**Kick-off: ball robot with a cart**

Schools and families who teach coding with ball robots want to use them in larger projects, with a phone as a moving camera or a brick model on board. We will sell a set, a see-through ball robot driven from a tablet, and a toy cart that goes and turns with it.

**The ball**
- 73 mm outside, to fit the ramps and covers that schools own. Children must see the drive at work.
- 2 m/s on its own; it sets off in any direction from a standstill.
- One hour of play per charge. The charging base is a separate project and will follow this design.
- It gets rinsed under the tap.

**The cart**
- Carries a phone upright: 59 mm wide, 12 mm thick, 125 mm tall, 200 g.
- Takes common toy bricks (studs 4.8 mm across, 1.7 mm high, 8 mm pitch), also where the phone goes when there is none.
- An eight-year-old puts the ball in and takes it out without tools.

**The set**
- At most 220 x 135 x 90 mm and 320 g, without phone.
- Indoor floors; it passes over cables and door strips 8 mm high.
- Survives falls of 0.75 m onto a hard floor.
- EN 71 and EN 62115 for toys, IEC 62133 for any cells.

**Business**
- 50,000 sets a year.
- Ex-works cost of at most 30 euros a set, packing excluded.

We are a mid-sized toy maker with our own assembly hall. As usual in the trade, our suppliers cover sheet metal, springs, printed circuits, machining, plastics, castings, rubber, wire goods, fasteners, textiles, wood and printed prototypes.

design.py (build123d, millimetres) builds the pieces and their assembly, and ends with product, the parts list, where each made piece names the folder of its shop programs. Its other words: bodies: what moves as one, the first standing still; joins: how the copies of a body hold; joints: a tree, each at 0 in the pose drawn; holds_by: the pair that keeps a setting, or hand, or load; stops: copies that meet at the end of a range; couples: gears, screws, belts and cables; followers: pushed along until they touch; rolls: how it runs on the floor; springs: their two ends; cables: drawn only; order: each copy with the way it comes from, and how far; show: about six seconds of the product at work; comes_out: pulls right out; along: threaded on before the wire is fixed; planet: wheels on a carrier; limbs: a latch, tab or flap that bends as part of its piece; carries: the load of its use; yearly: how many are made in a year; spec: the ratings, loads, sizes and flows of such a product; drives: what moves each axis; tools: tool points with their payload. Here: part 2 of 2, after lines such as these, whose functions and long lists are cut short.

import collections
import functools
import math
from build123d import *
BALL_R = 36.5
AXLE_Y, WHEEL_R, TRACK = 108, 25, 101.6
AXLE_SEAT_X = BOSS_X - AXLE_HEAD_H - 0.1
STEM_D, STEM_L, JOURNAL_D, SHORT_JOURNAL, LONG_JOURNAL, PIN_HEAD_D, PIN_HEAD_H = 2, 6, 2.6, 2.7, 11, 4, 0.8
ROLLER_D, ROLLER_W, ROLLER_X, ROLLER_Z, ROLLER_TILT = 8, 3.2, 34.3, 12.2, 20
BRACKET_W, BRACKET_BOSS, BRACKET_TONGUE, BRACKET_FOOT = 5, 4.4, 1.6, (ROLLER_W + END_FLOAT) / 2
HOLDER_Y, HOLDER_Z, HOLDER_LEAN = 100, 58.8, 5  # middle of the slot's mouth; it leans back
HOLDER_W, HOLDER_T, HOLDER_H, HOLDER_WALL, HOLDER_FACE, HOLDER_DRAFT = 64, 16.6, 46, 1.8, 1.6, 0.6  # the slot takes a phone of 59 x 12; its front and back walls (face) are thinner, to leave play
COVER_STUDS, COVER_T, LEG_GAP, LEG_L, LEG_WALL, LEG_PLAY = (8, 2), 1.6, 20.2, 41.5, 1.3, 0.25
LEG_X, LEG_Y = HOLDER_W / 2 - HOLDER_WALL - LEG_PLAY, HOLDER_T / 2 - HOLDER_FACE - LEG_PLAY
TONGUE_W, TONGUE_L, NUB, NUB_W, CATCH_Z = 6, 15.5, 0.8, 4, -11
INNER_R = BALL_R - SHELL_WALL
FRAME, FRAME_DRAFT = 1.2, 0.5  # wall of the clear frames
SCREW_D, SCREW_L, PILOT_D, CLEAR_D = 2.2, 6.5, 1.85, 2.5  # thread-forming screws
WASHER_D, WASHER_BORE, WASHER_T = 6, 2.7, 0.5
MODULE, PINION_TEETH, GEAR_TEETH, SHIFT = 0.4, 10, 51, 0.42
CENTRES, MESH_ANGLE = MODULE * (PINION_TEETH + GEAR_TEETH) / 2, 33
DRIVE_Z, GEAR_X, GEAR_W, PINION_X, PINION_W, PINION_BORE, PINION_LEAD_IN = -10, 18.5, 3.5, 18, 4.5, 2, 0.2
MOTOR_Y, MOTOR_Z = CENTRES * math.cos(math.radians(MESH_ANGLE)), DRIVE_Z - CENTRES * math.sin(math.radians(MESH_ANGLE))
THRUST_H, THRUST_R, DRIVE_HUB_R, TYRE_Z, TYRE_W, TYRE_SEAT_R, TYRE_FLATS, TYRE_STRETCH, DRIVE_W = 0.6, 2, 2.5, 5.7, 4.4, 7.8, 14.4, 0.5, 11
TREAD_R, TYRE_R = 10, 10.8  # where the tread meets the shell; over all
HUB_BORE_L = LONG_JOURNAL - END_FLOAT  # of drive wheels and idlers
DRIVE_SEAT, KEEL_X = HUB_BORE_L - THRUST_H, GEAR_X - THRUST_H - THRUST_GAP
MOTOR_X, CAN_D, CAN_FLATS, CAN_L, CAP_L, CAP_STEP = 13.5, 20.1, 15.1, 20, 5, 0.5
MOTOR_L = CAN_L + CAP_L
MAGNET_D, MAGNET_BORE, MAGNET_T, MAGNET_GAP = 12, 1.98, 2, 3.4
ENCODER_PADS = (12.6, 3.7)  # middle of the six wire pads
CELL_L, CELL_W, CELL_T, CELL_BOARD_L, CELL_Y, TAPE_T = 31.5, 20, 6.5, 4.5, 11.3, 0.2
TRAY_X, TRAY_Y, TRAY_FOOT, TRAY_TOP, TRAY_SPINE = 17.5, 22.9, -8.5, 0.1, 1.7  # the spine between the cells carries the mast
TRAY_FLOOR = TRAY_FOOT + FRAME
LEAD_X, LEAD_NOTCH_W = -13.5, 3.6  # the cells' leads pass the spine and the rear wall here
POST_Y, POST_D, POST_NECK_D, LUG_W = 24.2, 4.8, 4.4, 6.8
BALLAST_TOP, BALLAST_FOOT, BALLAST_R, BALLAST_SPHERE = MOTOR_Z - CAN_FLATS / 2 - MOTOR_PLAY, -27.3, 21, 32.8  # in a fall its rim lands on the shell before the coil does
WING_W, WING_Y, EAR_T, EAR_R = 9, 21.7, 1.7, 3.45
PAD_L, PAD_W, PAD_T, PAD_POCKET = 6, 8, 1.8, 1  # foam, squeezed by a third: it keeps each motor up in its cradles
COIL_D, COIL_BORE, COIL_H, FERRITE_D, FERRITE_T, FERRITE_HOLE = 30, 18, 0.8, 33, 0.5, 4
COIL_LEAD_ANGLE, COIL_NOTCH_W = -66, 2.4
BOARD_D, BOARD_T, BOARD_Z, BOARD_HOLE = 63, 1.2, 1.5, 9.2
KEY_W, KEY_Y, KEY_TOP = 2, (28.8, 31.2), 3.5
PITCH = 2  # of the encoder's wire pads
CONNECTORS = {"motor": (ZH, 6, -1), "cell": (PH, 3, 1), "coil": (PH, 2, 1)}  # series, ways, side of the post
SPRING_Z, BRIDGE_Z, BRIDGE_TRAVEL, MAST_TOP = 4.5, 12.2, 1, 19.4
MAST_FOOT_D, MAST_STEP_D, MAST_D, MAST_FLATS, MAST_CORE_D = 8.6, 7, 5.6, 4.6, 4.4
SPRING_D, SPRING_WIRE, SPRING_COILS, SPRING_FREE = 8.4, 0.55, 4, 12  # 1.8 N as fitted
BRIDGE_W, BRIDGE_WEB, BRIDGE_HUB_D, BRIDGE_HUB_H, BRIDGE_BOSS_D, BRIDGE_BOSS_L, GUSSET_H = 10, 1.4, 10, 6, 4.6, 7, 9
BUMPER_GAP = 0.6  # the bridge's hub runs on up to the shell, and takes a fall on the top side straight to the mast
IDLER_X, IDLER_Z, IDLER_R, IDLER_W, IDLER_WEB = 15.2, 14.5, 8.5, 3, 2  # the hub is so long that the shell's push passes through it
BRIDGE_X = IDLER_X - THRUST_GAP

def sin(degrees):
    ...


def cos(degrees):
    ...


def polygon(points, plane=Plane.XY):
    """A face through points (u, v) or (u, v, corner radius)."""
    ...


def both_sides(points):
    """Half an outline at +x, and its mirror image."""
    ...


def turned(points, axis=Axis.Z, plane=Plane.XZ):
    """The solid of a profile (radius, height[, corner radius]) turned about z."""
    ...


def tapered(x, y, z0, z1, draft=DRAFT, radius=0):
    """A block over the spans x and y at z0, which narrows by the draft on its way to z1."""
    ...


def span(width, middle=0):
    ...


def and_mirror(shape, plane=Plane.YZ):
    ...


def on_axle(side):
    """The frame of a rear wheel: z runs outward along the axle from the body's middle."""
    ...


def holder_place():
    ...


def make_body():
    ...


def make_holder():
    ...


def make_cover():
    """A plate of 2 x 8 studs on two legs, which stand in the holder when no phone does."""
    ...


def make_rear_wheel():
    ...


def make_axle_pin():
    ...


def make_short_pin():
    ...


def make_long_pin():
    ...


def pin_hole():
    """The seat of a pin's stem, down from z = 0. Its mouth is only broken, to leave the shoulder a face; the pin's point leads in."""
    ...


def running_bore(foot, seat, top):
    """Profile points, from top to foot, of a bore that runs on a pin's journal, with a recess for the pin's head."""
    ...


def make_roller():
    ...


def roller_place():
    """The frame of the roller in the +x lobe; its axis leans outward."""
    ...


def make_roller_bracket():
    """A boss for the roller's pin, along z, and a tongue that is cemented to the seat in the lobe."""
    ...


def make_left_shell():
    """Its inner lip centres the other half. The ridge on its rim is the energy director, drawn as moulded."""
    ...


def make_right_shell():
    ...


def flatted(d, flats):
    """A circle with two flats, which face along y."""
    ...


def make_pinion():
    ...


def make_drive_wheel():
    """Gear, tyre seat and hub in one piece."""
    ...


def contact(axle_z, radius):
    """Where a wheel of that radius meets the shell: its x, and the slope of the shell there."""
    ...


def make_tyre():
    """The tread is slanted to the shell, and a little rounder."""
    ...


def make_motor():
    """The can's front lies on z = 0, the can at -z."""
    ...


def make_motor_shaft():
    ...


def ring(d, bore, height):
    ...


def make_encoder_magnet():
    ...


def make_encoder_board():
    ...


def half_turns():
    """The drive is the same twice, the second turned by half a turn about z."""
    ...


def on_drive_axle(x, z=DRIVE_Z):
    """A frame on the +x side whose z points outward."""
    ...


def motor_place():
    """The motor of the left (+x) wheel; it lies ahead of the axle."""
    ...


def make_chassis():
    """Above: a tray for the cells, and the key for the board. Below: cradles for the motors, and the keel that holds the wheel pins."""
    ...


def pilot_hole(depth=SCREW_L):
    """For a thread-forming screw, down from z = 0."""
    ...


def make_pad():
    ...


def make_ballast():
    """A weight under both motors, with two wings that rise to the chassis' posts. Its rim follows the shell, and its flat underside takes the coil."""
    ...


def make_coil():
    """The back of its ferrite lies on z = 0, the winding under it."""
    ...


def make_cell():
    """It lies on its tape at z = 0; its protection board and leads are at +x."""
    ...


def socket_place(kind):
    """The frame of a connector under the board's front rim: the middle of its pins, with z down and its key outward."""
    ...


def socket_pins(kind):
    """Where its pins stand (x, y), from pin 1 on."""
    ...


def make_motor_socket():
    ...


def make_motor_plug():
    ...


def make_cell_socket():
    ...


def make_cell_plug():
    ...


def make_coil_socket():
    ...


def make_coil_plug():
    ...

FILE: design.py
def mast_core():
    """Cores the mast out from below, on either side of a web that stands on the tray's spine."""
    top = BRIDGE_Z - BRIDGE_TRAVEL - 1.5
    with BuildPart() as core:
        add(turned([(0, TRAY_TOP), (MAST_FOOT_D / 2 - 1.4, TRAY_TOP), (MAST_FOOT_D / 2 - 1.6, SPRING_Z - 1.8), (MAST_CORE_D / 2, SPRING_Z - 1), (MAST_CORE_D / 2 - 0.2, top), (0, top)]))
        add(tapered(span(MAST_FOOT_D), span(FRAME), TRAY_TOP, top, -FRAME_DRAFT), mode=Mode.SUBTRACT)
    return core.part


def make_cell_cover():
    """A lid on the cells' tray, with the mast that guides the bridge and the step that stops it."""
    top, step = BOARD_Z - 0.1, BRIDGE_Z - BRIDGE_TRAVEL
    with BuildPart() as cover:
        with BuildSketch(Plane.XY.offset(TRAY_TOP)):
            RectangleRounded(2 * TRAY_X, 2 * TRAY_Y - 0.4, 2)
            SlotCenterToCenter(2 * POST_Y, LUG_W, rotation=90)
            with GridLocations(0, 2 * POST_Y, 1, 2):
                Circle(POST_NECK_D / 2 + 0.1, mode=Mode.SUBTRACT)
        extrude(amount=top - TRAY_TOP)
        add(turned([(0, top), (MAST_FOOT_D / 2, top), (MAST_FOOT_D / 2 - 0.1, SPRING_Z), (MAST_STEP_D / 2 + 0.07, SPRING_Z), (MAST_STEP_D / 2, step), (0, step)]))
        extrude(Pos(0, 0, step) * flatted(MAST_D, MAST_FLATS), MAST_TOP - step, taper=FRAME_DRAFT)
        chamfer(cover.faces().sort_by(Axis.Z)[-1].edges(), 0.3)
        add(mast_core(), mode=Mode.SUBTRACT)
        add(Pos(0, 0, MAST_TOP) * pilot_hole(SCREW_L + 0.3), mode=Mode.SUBTRACT)
    return cover.part


def sockets():
    """Each connector's kind, and which way it is turned: the coil's is in front, the cells' behind."""
    return [("motor", 1), ("motor", -1), ("coil", 1), ("cell", -1)]


def board_outline():
    with BuildSketch() as outline:
        Circle(BOARD_D / 2)
        Circle(BOARD_HOLE / 2, mode=Mode.SUBTRACT)
        with Locations((0, KEY_Y[0] - 0.3)):
            RectangleRounded(KEY_W + 0.2, BOARD_D / 4, 0.6, align=(Align.CENTER, Align.MIN), mode=Mode.SUBTRACT)
    return outline.sketch.face()


def make_main_board():
    with BuildPart() as board:
        extrude(board_outline(), BOARD_T, dir=(0, 0, 1))
        with GridLocations(0, 2 * POST_Y, 1, 2):
            Hole(CLEAR_D / 2)
        for kind, side in sockets():
            with Locations(*[(side * x, side * y) for x, y in socket_pins(kind)]):
                Hole(CONNECTORS[kind][0].hole / 2)
    return board.part


def bridge_pin_holes():
    return [turn * on_drive_axle(BRIDGE_X, IDLER_Z - BRIDGE_Z) * pin_hole() for turn in half_turns()]


def make_bridge():
    """It stands on z = 0, where the spring bears. The washer that keeps it on the mast lies down in its hub."""
    axle, r, well = IDLER_Z - BRIDGE_Z, BRIDGE_BOSS_D / 2, WASHER_D / 2 + 0.4
    top = math.sqrt((INNER_R - BUMPER_GAP) ** 2 - (BRIDGE_HUB_D / 2 - 0.6) ** 2) - BRIDGE_Z
    with BuildPart() as gussets:
        extrude(polygon(both_sides([(BRIDGE_X - 2, BRIDGE_WEB), (BRIDGE_X - 2.2, axle + r - 0.4), (BRIDGE_HUB_D / 2 - 0.5, GUSSET_H)]), Plane.XZ), BRIDGE_WEB, both=True)
        add(tapered(span(2 * BRIDGE_X), span(BRIDGE_WEB), BRIDGE_WEB, GUSSET_H, 1), mode=Mode.INTERSECT)
    with BuildPart() as bridge:
        with BuildSketch():
            RectangleRounded(2 * BRIDGE_X - 1, BRIDGE_W, 2.5)
            Circle(BRIDGE_HUB_D / 2 + 2)
        extrude(amount=BRIDGE_WEB)
        add([gussets.part, turned([(0, 0), (BRIDGE_HUB_D / 2, 0), (BRIDGE_HUB_D / 2 - 0.2, top, 0.5), (0, top)])])
        boss = polygon(both_sides([(r + 0.1, 0), (r, axle + r, r - 0.2)]), Plane.YZ.offset(BRIDGE_X - BRIDGE_BOSS_L))
        add(and_mirror(extrude(boss, BRIDGE_BOSS_L, mode=Mode.PRIVATE)))
        add(turned([(0, BRIDGE_HUB_H), (well, BRIDGE_HUB_H, 0.3), (well + 0.15, top), (0, top)]), mode=Mode.SUBTRACT)
        extrude(Pos(0, 0, BRIDGE_HUB_H) * flatted(MAST_D + 0.2, MAST_FLATS + 0.2), -BRIDGE_HUB_H, taper=-FRAME_DRAFT, mode=Mode.SUBTRACT)
        add(bridge_pin_holes(), mode=Mode.SUBTRACT)
    return bridge.part


def idler_face():
    """How far the idler's outer face lies from its thrust face, for the rim to touch the shell."""
    rim = IDLER_W / 2 - 0.1
    return math.sqrt((INNER_R - rim) ** 2 - (IDLER_Z + IDLER_R - rim) ** 2) + rim - IDLER_X


def make_idler():
    """A disc with a round rim, at the end of a long hub that bears on z = 0."""
    rim, outer, face = IDLER_W / 2 - 0.1, IDLER_R, idler_face()
    top = HUB_BORE_L + PIN_HEAD_H + 0.2
    back, web = face - IDLER_W, face - IDLER_WEB
    return turned([(THRUST_R, 0), (DRIVE_HUB_R - 0.1, 0.5), (DRIVE_HUB_R + 0.1, web, 0.6), (outer - IDLER_W + 0.3, web, 0.4), (outer - IDLER_W + 0.8, back), (outer, back, rim),
                   (outer, face, rim), (4, face), (3.5, top), *running_bore(0, HUB_BORE_L, top)])


def make_spring():
    return ring(SPRING_D, SPRING_D - 2 * SPRING_WIRE, BRIDGE_Z - SPRING_Z)


def make_screw():
    with BuildPart() as screw:
        add(turned([(0, -SCREW_L), (0.2, -SCREW_L), (SCREW_D / 2, 1.8 - SCREW_L), (SCREW_D / 2, 0), (2.1, 0), (2.1, 1.8, 0.9), (0, 1.8)]))
        with Locations((0, 0, 1.8)):  # cross recess
            Box(2.2, 0.5, 2, mode=Mode.SUBTRACT)
            Box(0.5, 2.2, 2, mode=Mode.SUBTRACT)
    return screw.part


def make_washer():
    return ring(WASHER_D, WASHER_BORE, WASHER_T)


if __name__ == "__main__":
    ball, flip = Pos(0, 0, BALL_R), Rot(180, 0, 0)
    sides = [ball * turn for turn in half_turns()]  # left, right
    motors = [side * motor_place() for side in sides]
    drive_wheels = [side * on_drive_axle(GEAR_X) * Rot(0, 0, 180 + MESH_ANGLE + 180 / GEAR_TEETH) for side in sides]
    idlers = [side * on_drive_axle(IDLER_X, IDLER_Z) for side in sides]
    rollers = [turn * roller_place() for turn in half_turns()]
    encoders = [place * Location((0, 0, -MOTOR_L), (0, 180, 0)) for place in motors]
    rear_wheel, axle_pin, roller, bracket, short_pin, long_pin = make_rear_wheel(), make_axle_pin(), make_roller(), make_roller_bracket(), make_short_pin(), make_long_pin()
    motor, shaft, pinion, magnet, encoder = make_motor(), make_motor_shaft(), make_pinion(), make_encoder_magnet(), make_encoder_board()
    drive_wheel, tyre, idler, cell, pad, screw = make_drive_wheel(), make_tyre(), make_idler(), make_cell(), make_pad(), make_screw()
    motor_socket, motor_plug = make_motor_socket(), make_motor_plug()
    assembly = Compound(children=[
        Location() * make_body(),  # Body-1
        holder_place() * make_holder(),  # Phone holder-1
        holder_place() * make_cover(),  # Holder cover-1
        *[on_axle(side) * Pos(0, 0, TRACK / 2) * rear_wheel for side in (1, -1)],  # Rear wheel
        *[on_axle(side) * Pos(0, 0, AXLE_SEAT_X) * axle_pin for side in (1, -1)],  # Axle pin
        *[place * bracket for place in rollers],  # Roller bracket
        *[place * roller for place in rollers],  # Roller
        *[place * Pos(0, 0, BRACKET_FOOT - SHORT_JOURNAL) * flip * short_pin for place in rollers],  # Short pin
        ball * Rot(0, 90, 0) * make_left_shell(),  # Left shell-1
        ball * Rot(0, -90, 0) * make_right_shell(),  # Right shell-1
        ball * make_chassis(),  # Chassis-1
        *[place * motor for place in motors],  # Motor
        *[place * shaft for place in motors],  # Motor shaft
        *[place * Pos(0, 0, PINION_X - MOTOR_X) * Rot(0, 0, MESH_ANGLE) * pinion for place in motors],  # Pinion
        *[place * encoder for place in encoders],  # Encoder board
        *[place * Pos(0, 0, MAGNET_GAP) * magnet for place in encoders],  # Encoder magnet
        *[place * drive_wheel for place in drive_wheels],  # Drive wheel
        *[place * Pos(0, 0, TYRE_Z) * tyre for place in drive_wheels],  # Tyre
        *[side * on_drive_axle(KEEL_X + LONG_JOURNAL) * long_pin for side in sides],  # Long pin
        ball * make_ballast(),  # Ballast-1
        *[side * Pos(0, -MOTOR_Y, BALLAST_TOP - PAD_POCKET) * pad for side in sides],  # Motor pad
        ball * Pos(0, 0, BALLAST_FOOT) * make_coil(),  # Charging coil-1
        *[ball * Location((0, y, TRAY_FLOOR), (0, 0, 180)) * cell for y in span(2 * CELL_Y)],  # Battery cell
        *[side * socket_place("motor") * motor_socket for side in sides],  # Motor socket
        *[side * socket_place("motor") * motor_plug for side in sides],  # Motor plug
        sides[0] * socket_place("coil") * make_coil_socket(),  # Coil socket-1
        sides[0] * socket_place("coil") * make_coil_plug(),  # Coil plug-1
        sides[1] * socket_place("cell") * make_cell_socket(),  # Cell socket-1
        sides[1] * socket_place("cell") * make_cell_plug(),  # Cell plug-1
        ball * make_cell_cover(),  # Cell cover-1
        ball * Pos(0, 0, BOARD_Z) * make_main_board(),  # Main board-1
        ball * Pos(0, 0, SPRING_Z) * make_spring(),  # Spring-1
        ball * Pos(0, 0, BRIDGE_Z) * make_bridge(),  # Idler bridge-1
        *[place * idler for place in idlers],  # Idler wheel
        *[side * on_drive_axle(BRIDGE_X + LONG_JOURNAL, IDLER_Z) * long_pin for side in sides],  # Long pin
        ball * Pos(0, 0, MAST_TOP) * make_washer(),  # Washer-1
        *[side * Pos(0, POST_Y, MOTOR_Z - EAR_T) * flip * screw for side in sides],  # Screw
        *[side * Pos(0, POST_Y, BOARD_Z + BOARD_T) * screw for side in sides],  # Screw
        ball * Pos(0, 0, MAST_TOP + WASHER_T) * screw,  # Screw
    ])


# ================================================================ product
def both(name):
    return [f"{name}-1", f"{name}-2"]


def in_ball(x, y, z, side=1):
    """A point of the left drive, or (side -1) of the right one, in the product's frame."""
    return [side * x, side * y, BALL_R + z]


def wire(finish, side, *points, d=0.6):
    return {"d": d, "finish": finish, "through": [["chassis", in_ball(*p, side), [side * way[0], side * way[1], way[2]]] for p, way in points]}


def plug_ends(kind):
    """Where the cores enter the back of a plug, from pin 1 on."""
    return [((x, y, BOARD_Z - CONNECTORS[kind][0].mated), UP) for x, y in socket_pins(kind)]


def motor_lead(side):
    """Six cores from the encoder board, in a loop that lets the plug be drawn and held clear of the chassis."""
    wires, pads = [], [(row, out) for row in (1, 0, -1) for out in (1, -1)]
    for colour, (row, out), end in zip(("brown", "orange", "yellow", "black", "green", "red"), pads, plug_ends("motor")):
        pad = (MOTOR_X - MOTOR_L, -MOTOR_Y - ENCODER_PADS[0] - out, MOTOR_Z + ENCODER_PADS[1] + row * PITCH)
        loop = (-6.5 - row - out / 2, -26.8, pad[2] - 0.3 * row)
        wires.append(wire(f"{colour} pvc", side, (pad, (1, -0.5 + 0.4 * out, 0)), (loop, (0, -1, 0.5)), (((loop[0] + end[0][0]) / 2, -28, -8.8), (-0.3 - 0.3 * row, 0.3, 1)), end))
    return wires


def cell_leads():
    """Two links that join the cells in parallel, and their lead, which hangs in a loop under its plug."""
    z, edge, wires = TRAY_FLOOR + TAPE_T + CELL_T / 2, CELL_W / 2 - 0.75, []
    for colour, lane, end in zip(("red", "black", "white"), (-1, 0, 1), plug_ends("cell")):
        x = -LEAD_X + lane
        wires.append(wire(f"{colour} pvc", -1, ((x, -CELL_Y - edge, z), (0, -1, 0)), ((x, -25 - lane / 2, -8.5), DOWN), (((x + end[0][0]) / 2, -25.8 - lane, -13 + lane), (-1, 0, 0)), end, d=0.9))
        if colour != "white":
            wires.append(wire(f"{colour} pvc", -1, ((x, CELL_Y - edge, z), (0, -1, 0)), ((x, edge - CELL_Y, z), (0, -1, 0)), d=0.9))
    return wires


def coil_lead():
    """The winding's two ends, up through the notch in the ballast and past the motor."""
    def point(radius, across, z):
        return tuple(Vector(radius, across, z).rotate(Axis.Z, COIL_LEAD_ANGLE))
    return [wire("copper", 1, (point(COIL_D / 2 + 0.3, across, BALLAST_FOOT - FERRITE_T - COIL_H / 2), point(0.4, 0, 1)), (point(19, across, -25.6), point(1, 0, 0.6)),
                 (point(24, across, -19.5), point(0.6, 0, 1)), end, d=0.4) for across, end in zip(span(1), plug_ends("coil"))]


def run(left, right, ball):
    """From these angles of the wheels the chassis climbs the shell, its weight rolls the ball by one turn, and it sinks back."""
    def wheels(more):
        return {"left drive wheel": left + more, "right drive wheel": right + more}
    return [{"move": wheels(CLIMB), "seconds": 0.3}, {"move": {**wheels(CLIMB + RUN), "ball.turn": ball}, "seconds": 1.7}, {"move": wheels(RUN), "seconds": 0.3}]


BLUE, X_AXIS = "#00a3e0 plastic", [1, 0, 0]
MOTOR = "small brushed DC motor 130, 3.7 V, 13000 rpm, with stepped end cap, knurled shaft, and rear shaft for the encoder"
MOTOR_RATED, MOTOR_PEAK, GEAR_EFFICIENCY = 0.0007, 0.0018, 0.9  # N m: at best efficiency, and at the bridge's limit of 1 A
# Journals, thrust faces and teeth are greased (PAO with PTFE, friction 0.08). At the ball the rated torque is 12.9 N mm; the four wheels' bearings
# take 3.6 of it, and towing 3.8, or 6.2 with the phone. The chassis' weight reacts 17 N mm at most.
RATIO = GEAR_TEETH / PINION_TEETH
WHEEL_TURNS = (TREAD_R - DRIVE_Z) / TREAD_R  # of a drive wheel, for one of the ball
TOP_SPEED = 2000  # mm a second, of the ball alone; the controller holds it there
# Degrees of a wheel: for one turn of the ball, for the chassis to climb 25 degrees, for half a turn of the heading
RUN, CLIMB, PIVOT = 360 * WHEEL_TURNS, 25 * WHEEL_TURNS, round(360 * contact(DRIVE_Z, TREAD_R)[0] / TREAD_R)
SIDES = [("left", 1, 1), ("right", 2, -1)]
ROLLER_AXIS = {s: [s * sin(ROLLER_TILT), 0, cos(ROLLER_TILT)] for s in (1, -1)}
HOLDER_AXIS = [0, sin(HOLDER_LEAN), cos(HOLDER_LEAN)]
UP, DOWN = [0, 0, 1], [0, 0, -1]
SOCKETS, PLUGS = ([*both(f"Motor {part}"), f"Coil {part}-1", f"Cell {part}-1"] for part in ("socket", "plug"))

product = {
    "name": "Sphero toy cart with its SPRK+ ball robot",
    "yearly": 50000,
    "pieces": {
        "Body": {"folder": "body", "material": "ABS", "finish": BLUE},
        "Phone holder": {"folder": "phone_holder", "material": "ABS", "finish": BLUE},
        "Holder cover": {"folder": "holder_cover", "material": "ABS", "finish": BLUE},
        "Rear wheel": {"folder": "rear_wheel", "material": "acetal (POM)", "finish": "black plastic"},
        "Axle pin": {"folder": "axle_pin", "material": "cold-heading steel C10C", "finish": "nickel"},
        "Roller bracket": {"folder": "roller_bracket", "material": "ABS", "finish": BLUE},
        "Roller": {"folder": "roller", "material": "acetal (POM)", "finish": "black plastic"},
        "Short pin": {"folder": "short_pin", "material": "cold-heading steel C10C", "finish": "nickel"},
        "Long pin": {"folder": "long_pin", "material": "cold-heading steel C10C", "finish": "nickel"},
        "Left shell": {"folder": "left_shell", "material": "PC", "finish": "clear"},
        "Right shell": {"folder": "right_shell", "material": "PC", "finish": "clear"},
        "Chassis": {"folder": "chassis", "material": "PC", "finish": "clear"},
        "Cell cover": {"folder": "cell_cover", "material": "PC", "finish": "clear"},
        "Idler bridge": {"folder": "idler_bridge", "material": "PC", "finish": "clear"},
        "Idler wheel": {"folder": "idler_wheel", "material": "acetal (POM)", "finish": "white plastic"},
        "Drive wheel": {"folder": "drive_wheel", "material": "acetal (POM)", "finish": "#eee9da plastic"},
        "Tyre": {"folder": "tyre", "material": "silicone", "finish": "#dcdad2 rubber"},
        "Pinion": {"folder": "pinion", "material": "brass C360", "finish": "brass"},
        "Ballast": {"folder": "ballast", "material": "zinc", "finish": "zinc"},
        "Spring": {"folder": "spring", "material": "stainless steel 304", "finish": "stainless steel"},
        "Main board": {"folder": "main_board", "material": "FR4", "finish": "#0b4f86 plastic"},
        "Encoder board": {"folder": "encoder_board", "material": "FR4", "finish": "green plastic"},
        "Motor": {"bought": MOTOR, "material": "steel", "finish": "zinc steel", "grams": 16.6},
        "Motor shaft": {"bought": MOTOR, "material": "steel", "finish": "steel", "grams": 1},
        "Encoder magnet": {"bought": "encoder magnet disc 12 x 2, nylon-bonded ferrite, 6 poles, for a 2 mm shaft", "material": "ferrite", "finish": "black plastic", "grams": 0.9},
        "Battery cell": {"bought": "lithium polymer pouch cell 652030, 3.7 V, 0.35 Ah, with protection board and foam tape, sold wired in pairs with thermistor and lead",
                         "material": "foil pouch, lithium polymer", "finish": "silver foil", "grams": 8.5},
        "Charging coil": {"bought": f"flat wireless charging receiver coil {COIL_D} mm, 47 uH, on a full ferrite disc {FERRITE_D} x {FERRITE_T}, with lead",
                          "material": "copper", "finish": "copper", "grams": 4.5},
        **{f"{kind} {part}": {"bought": f"JST {number}, keyed {what}, {ways} ways, {rating}", "material": "PA6", "finish": "black plastic", "grams": grams}
           for kind, numbers, ways, rating, grams in (("Motor", ("B6B-ZR", "ZHR-6"), 6, "1.5 mm pitch, 1 A", 0.2), ("Cell", ("B3B-PH-K", "PHR-3"), 3, "2 mm pitch, 2 A", 0.2),
                                                      ("Coil", ("B2B-PH-K", "PHR-2"), 2, "2 mm pitch, 2 A", 0.15))
           for part, what, number in zip(("socket", "plug"), ("shrouded header", "crimp housing"), numbers)},
        "Motor pad": {"bought": f"self-adhesive foam pad {PAD_L} x {PAD_W} x {PAD_T}", "material": "polyurethane foam", "finish": "black rubber", "grams": 0.04},
        "Screw": {"bought": f"TAPPING {SCREW_D}x{SCREW_L}"},
        "Washer": {"bought": "ISO7089 M2.5"},
    },
    "bodies": {
        "cart": ["Body-1", "Phone holder-1", *both("Axle pin"), *both("Roller bracket"), *both("Short pin")],
        "cover": ["Holder cover-1"],
        "shell": ["Left shell-1", "Right shell-1"],
        "chassis": ["Chassis-1", "Ballast-1", "Charging coil-1", "Cell cover-1", "Main board-1", "Spring-1", "Washer-1", *both("Motor"), *both("Encoder board"),
                    *both("Long pin"), *both("Motor pad"), *both("Battery cell"), *SOCKETS, *PLUGS, *[f"Screw-{k}" for k in range(1, 6)]],
        "bridge": ["Idler bridge-1", "Long pin-3", "Long pin-4"],
        **{f"{side} {body}": [f"{piece}-{k}" for piece in pieces] for side, k, _ in SIDES for body, pieces in {
            "rear wheel": ["Rear wheel"], "roller": ["Roller"], "drive wheel": ["Drive wheel", "Tyre"],
            "rotor": ["Motor shaft", "Pinion", "Encoder magnet"], "idler": ["Idler wheel"]}.items()},
    },
    "joins": [
        ["Phone holder-1", "Body-1", "snap"],
        ["Left shell-1", "Right shell-1", "weld"],  # ultrasonic
        ["Charging coil-1", "Ballast-1", "glue"],
        *[[header, "Main board-1", "solder"] for header in SOCKETS],
        *[[housing, header, "press"] for housing, header in zip(PLUGS, SOCKETS)],  # their friction lock
        *[join for k in (1, 2) for join in (
            [f"Axle pin-{k}", "Body-1", "press"], [f"Roller bracket-{k}", "Body-1", "glue"], [f"Short pin-{k}", f"Roller bracket-{k}", "press"],
            [f"Long pin-{k + 2}", "Idler bridge-1", "press"], [f"Long pin-{k}", "Chassis-1", "press"],
            [f"Tyre-{k}", f"Drive wheel-{k}", "press"],  # stretched on
            [f"Pinion-{k}", f"Motor shaft-{k}", "press"], [f"Encoder magnet-{k}", f"Motor shaft-{k}", "press"], [f"Encoder board-{k}", f"Motor-{k}", "solder"],
            [f"Battery cell-{k}", "Chassis-1", "glue"], [f"Motor pad-{k}", "Ballast-1", "glue"])],  # cells and pads by their own tape
    ],
    "joints": [
        # The shell slides every way in the dome. The chassis never touches the cart: it hangs in the shell on its wheels, and pitches, rolls and heads there
        {"name": "ball", "type": "ball", "on": "cart", "moves": "shell", "at": in_ball(0, 0, 0), "axis": X_AXIS, "range": [-180, 180]},
        {"name": "swing", "type": "ball", "on": "shell", "moves": "chassis", "at": in_ball(0, 0, 0), "axis": X_AXIS, "range": [-180, 180]},
        {"name": "idler spring", "type": "slide", "on": "chassis", "moves": "bridge", "at": in_ball(0, 0, BRIDGE_Z), "axis": UP, "range": [-BRIDGE_TRAVEL, 0]},
        {"name": "cover", "type": "slide", "on": "cart", "moves": "cover", "at": [0, HOLDER_Y, HOLDER_Z], "axis": HOLDER_AXIS, "range": [0, LEG_L + 2], "comes_out": True,
         "holds_by": ["Holder cover-1", "Phone holder-1"]},
        *[{"name": f"{side} {body}", "type": "hinge", "on": on, "moves": f"{side} {body}", "at": at, "axis": axis} for side, _, s in SIDES for body, on, at, axis in (
            ("rear wheel", "cart", [s * TRACK / 2, AXLE_Y, WHEEL_R], X_AXIS),
            ("roller", "cart", [s * ROLLER_X, 0, ROLLER_Z], ROLLER_AXIS[s]),
            ("drive wheel", "chassis", in_ball(GEAR_X + TYRE_Z, 0, DRIVE_Z, s), X_AXIS),
            ("rotor", "chassis", in_ball(MOTOR_X, -MOTOR_Y, MOTOR_Z, s), X_AXIS),
            ("idler", "bridge", in_ball(IDLER_X, 0, IDLER_Z, s), X_AXIS))],
    ],
    "limbs": [{"name": "tongue", "of": "Holder cover-1", "box": [[-TONGUE_W, 0, -TONGUE_L - 1], [TONGUE_W, HOLDER_T, -0.2]],
               "at": list((holder_place() * Pos(0, LEG_Y - LEG_WALL / 2, -0.2)).position), "axis": [-1, 0, 0], "range": [0, 5]}],
    "followers": [{"joint": "tongue", "between": ["tongue", "Phone holder-1"], "toward": -1}],
    "stops": [
        {"joint": "idler spring", "at": -BRIDGE_TRAVEL, "between": ["Idler bridge-1", "Cell cover-1"]},
        {"joint": "idler spring", "at": 0, "between": ["Idler wheel-1", "Left shell-1"]},
    ],
    "springs": [{"copy": "Spring-1", "from": ["chassis", in_ball(0, 0, SPRING_Z)], "to": ["bridge", in_ball(0, 0, BRIDGE_Z)]}],
    "couples": [
        *[{"follows": f"{side} rotor", "drive": f"{side} drive wheel", "ratio": -RATIO, "between": [f"Pinion-{k}", f"Drive wheel-{k}"]} for side, k, _ in SIDES],
        # Both tyres climb the inside of the shell: their mean swings the chassis (swing.turn), and their difference turns its heading (swing.tilt).
        {"follows": "swing.turn", "drive": "left drive wheel", "friction": True, "planet": True, "ratio": -1 / WHEEL_TURNS, "between": ["Left shell-1", "Tyre-1"]},
        *[{"follows": f"{side} idler", "drive": "left drive wheel", "friction": True, "planet": True, "ratio": (1 + IDLER_Z / IDLER_R) / WHEEL_TURNS,
           "between": [f"Idler wheel-{k}", f"{side.title()} shell-1"]} for side, k, _ in SIDES],
    ],
    "drives": [{"joint": f"{side} drive wheel", "by": [f"Motor-{k}", f"Motor shaft-{k}"], "rated": MOTOR_RATED * RATIO * GEAR_EFFICIENCY,
                "peak": MOTOR_PEAK * RATIO * GEAR_EFFICIENCY, "speed": round(math.degrees(TOP_SPEED / BALL_R) * WHEEL_TURNS)} for side, k, _ in SIDES],
    "rolls": {"along": [0, -1, 0], "driven_by": "ball.turn",
              "wheels": [["ball.turn", "Left shell-1", "Right shell-1"], ["left rear wheel", "Rear wheel-1"], ["right rear wheel", "Rear wheel-2"]]},
    "tools": [{"on": "Phone holder-1", "at": [0, HOLDER_Y, HOLDER_Z], "payload_kg": 0.2}],
    "carries": [{"on": ["Phone holder-1"], "newtons": 2}],
    # Supply: two cells wired in parallel, 3.7 V and 0.7 Ah, on BT1 (red and black; white is the thermistor). They feed the motor bridge, 2 A at most,
    # and two 3.3 V regulators: 60 mA for controller, radio, motion sensor and lights, 12 mA for the encoders.
    # Charging: the coil, on J3, feeds a 5 V rail with up to 0.3 A, and the charger gives the cells 0.25 A. When it takes less, two switches short the coil.
    # Motors: one channel of the dual bridge each, limited to 1 A, through J1 (left) and J2 (right), red and black.
    # Encoders: supply orange and brown, signals yellow and green, through the same plugs to two timers of the controller.
    # There is no brake, switch or stop button: the controller puts the bridge to sleep on loss of the link, stall, low voltage and while charging.
    "cables": [*motor_lead(1), *motor_lead(-1), *cell_leads(), *coil_lead()],
    "order": [
        *[{"group": f"{side} motor", "steps": [
            {"put": [f"Motor-{k}", f"Motor shaft-{k}"]},
            {"put": [f"Pinion-{k}"], "from": [s, 0, 0], "travel": 10},  # the shaft's bare rear end stands on the anvil, which spares the bearings
            {"put": [f"Encoder board-{k}"], "from": [-s, 0, 0], "travel": 10},
            {"put": [f"Encoder magnet-{k}"], "from": [-s, 0, 0], "travel": 6}]} for side, k, s in SIDES],
        *[{"group": f"{side} wheel", "steps": [{"put": [f"Drive wheel-{k}"]}, {"put": [f"Tyre-{k}"], "from": [s, 0, 0], "travel": 8}]} for side, k, s in SIDES],
        {"group": "keel", "steps": [
            {"put": ["Ballast-1"]},
            {"put": both("Motor pad"), "from": UP, "travel": 12},
            {"put": ["Charging coil-1"], "from": DOWN, "travel": 10}]},
        {"group": "board", "steps": [{"put": ["Main board-1"]}, {"put": SOCKETS, "from": DOWN, "travel": 6}]},
        # Each wheel's bore and thrust face is greased before its pin is pressed home, and the gears' teeth after; the treads are kept clean
        {"group": "bridge", "steps": [
            {"put": ["Idler bridge-1"]},
            *[{"put": [copy], "from": [s, 0, 0], "travel": 20} for _, k, s in SIDES for copy in (f"Idler wheel-{k}", f"Long pin-{k + 2}")]]},
        # Motors, coil and cells come with their plugs on. No lead passes a closed hole, and the plugs hang free outside the chassis until the board is fast
        {"group": "ball", "steps": [
            {"put": ["Chassis-1"]},
            {"put": ["@left motor"], "from": DOWN, "travel": 20},
            {"put": ["@right motor"], "from": DOWN, "travel": 25},
            {"put": ["@keel"], "from": DOWN, "travel": 20},
            {"put": ["Screw-1", "Screw-2"], "from": DOWN, "travel": 25},
            *[{"put": [copy], "from": [s, 0, 0], "travel": 20} for side, k, s in SIDES for copy in (f"@{side} wheel", f"Long pin-{k}")],
            {"put": both("Battery cell"), "from": UP, "travel": 12},
            {"put": ["Cell cover-1"], "from": UP, "travel": 10},
            {"put": ["@board"], "from": UP, "travel": 28},
            {"put": ["Screw-3", "Screw-4"], "from": UP, "travel": 25},
            *[{"put": [housing], "path": [[0, 0, -depth], [0, -8 * s, 0]]} for housing, depth, s in zip(PLUGS, (4.2, 4.2, 5.2, 5.2), (1, -1, 1, -1))],  # the cells' last
            {"put": ["Spring-1"], "from": UP, "travel": 18},
            {"put": ["@bridge"], "from": UP, "travel": 16},
            {"put": ["Washer-1"], "from": UP, "travel": 16},
            {"put": ["Screw-5"], "from": UP, "travel": 24},
            {"put": ["Left shell-1"], "from": X_AXIS, "travel": 40},
            {"put": ["Right shell-1"], "from": [-1, 0, 0], "travel": 40}]},
        *[{"group": f"{side} roller", "steps": [
            {"put": [f"Roller bracket-{k}"]},
            *[{"put": [copy], "from": [-a for a in ROLLER_AXIS[s]], "travel": 12} for copy in (f"Roller-{k}", f"Short pin-{k}")]]} for side, k, s in SIDES],
        {"put": ["Body-1"]},
        {"put": ["Phone holder-1"], "from": HOLDER_AXIS, "travel": 55},
        {"put": both("Rear wheel"), "from": DOWN, "travel": 45},
        *[{"put": [f"Axle pin-{k}"], "from": [s, 0, 0], "travel": 18} for _, k, s in SIDES],
        {"put": ["@ball"], "from": DOWN, "travel": 70},
        *[{"put": [f"@{side} roller"], "from": DOWN, "travel": 30} for side, _, _ in SIDES],
        {"put": ["Holder cover-1"], "from": HOLDER_AXIS, "travel": 50},
    ],
    "show": [
        {"light": True, "seconds": 0.5},
        *run(0, 0, 360),
        {"move": {"right drive wheel": RUN + PIVOT, "swing.tilt": 180}, "seconds": 1},
        *run(RUN, RUN + PIVOT, 0),
    ],
    "spec": {"grams": 276, "volts": 3.7, "watts": 2, "run_hours": 1, "use": "toy"},
}
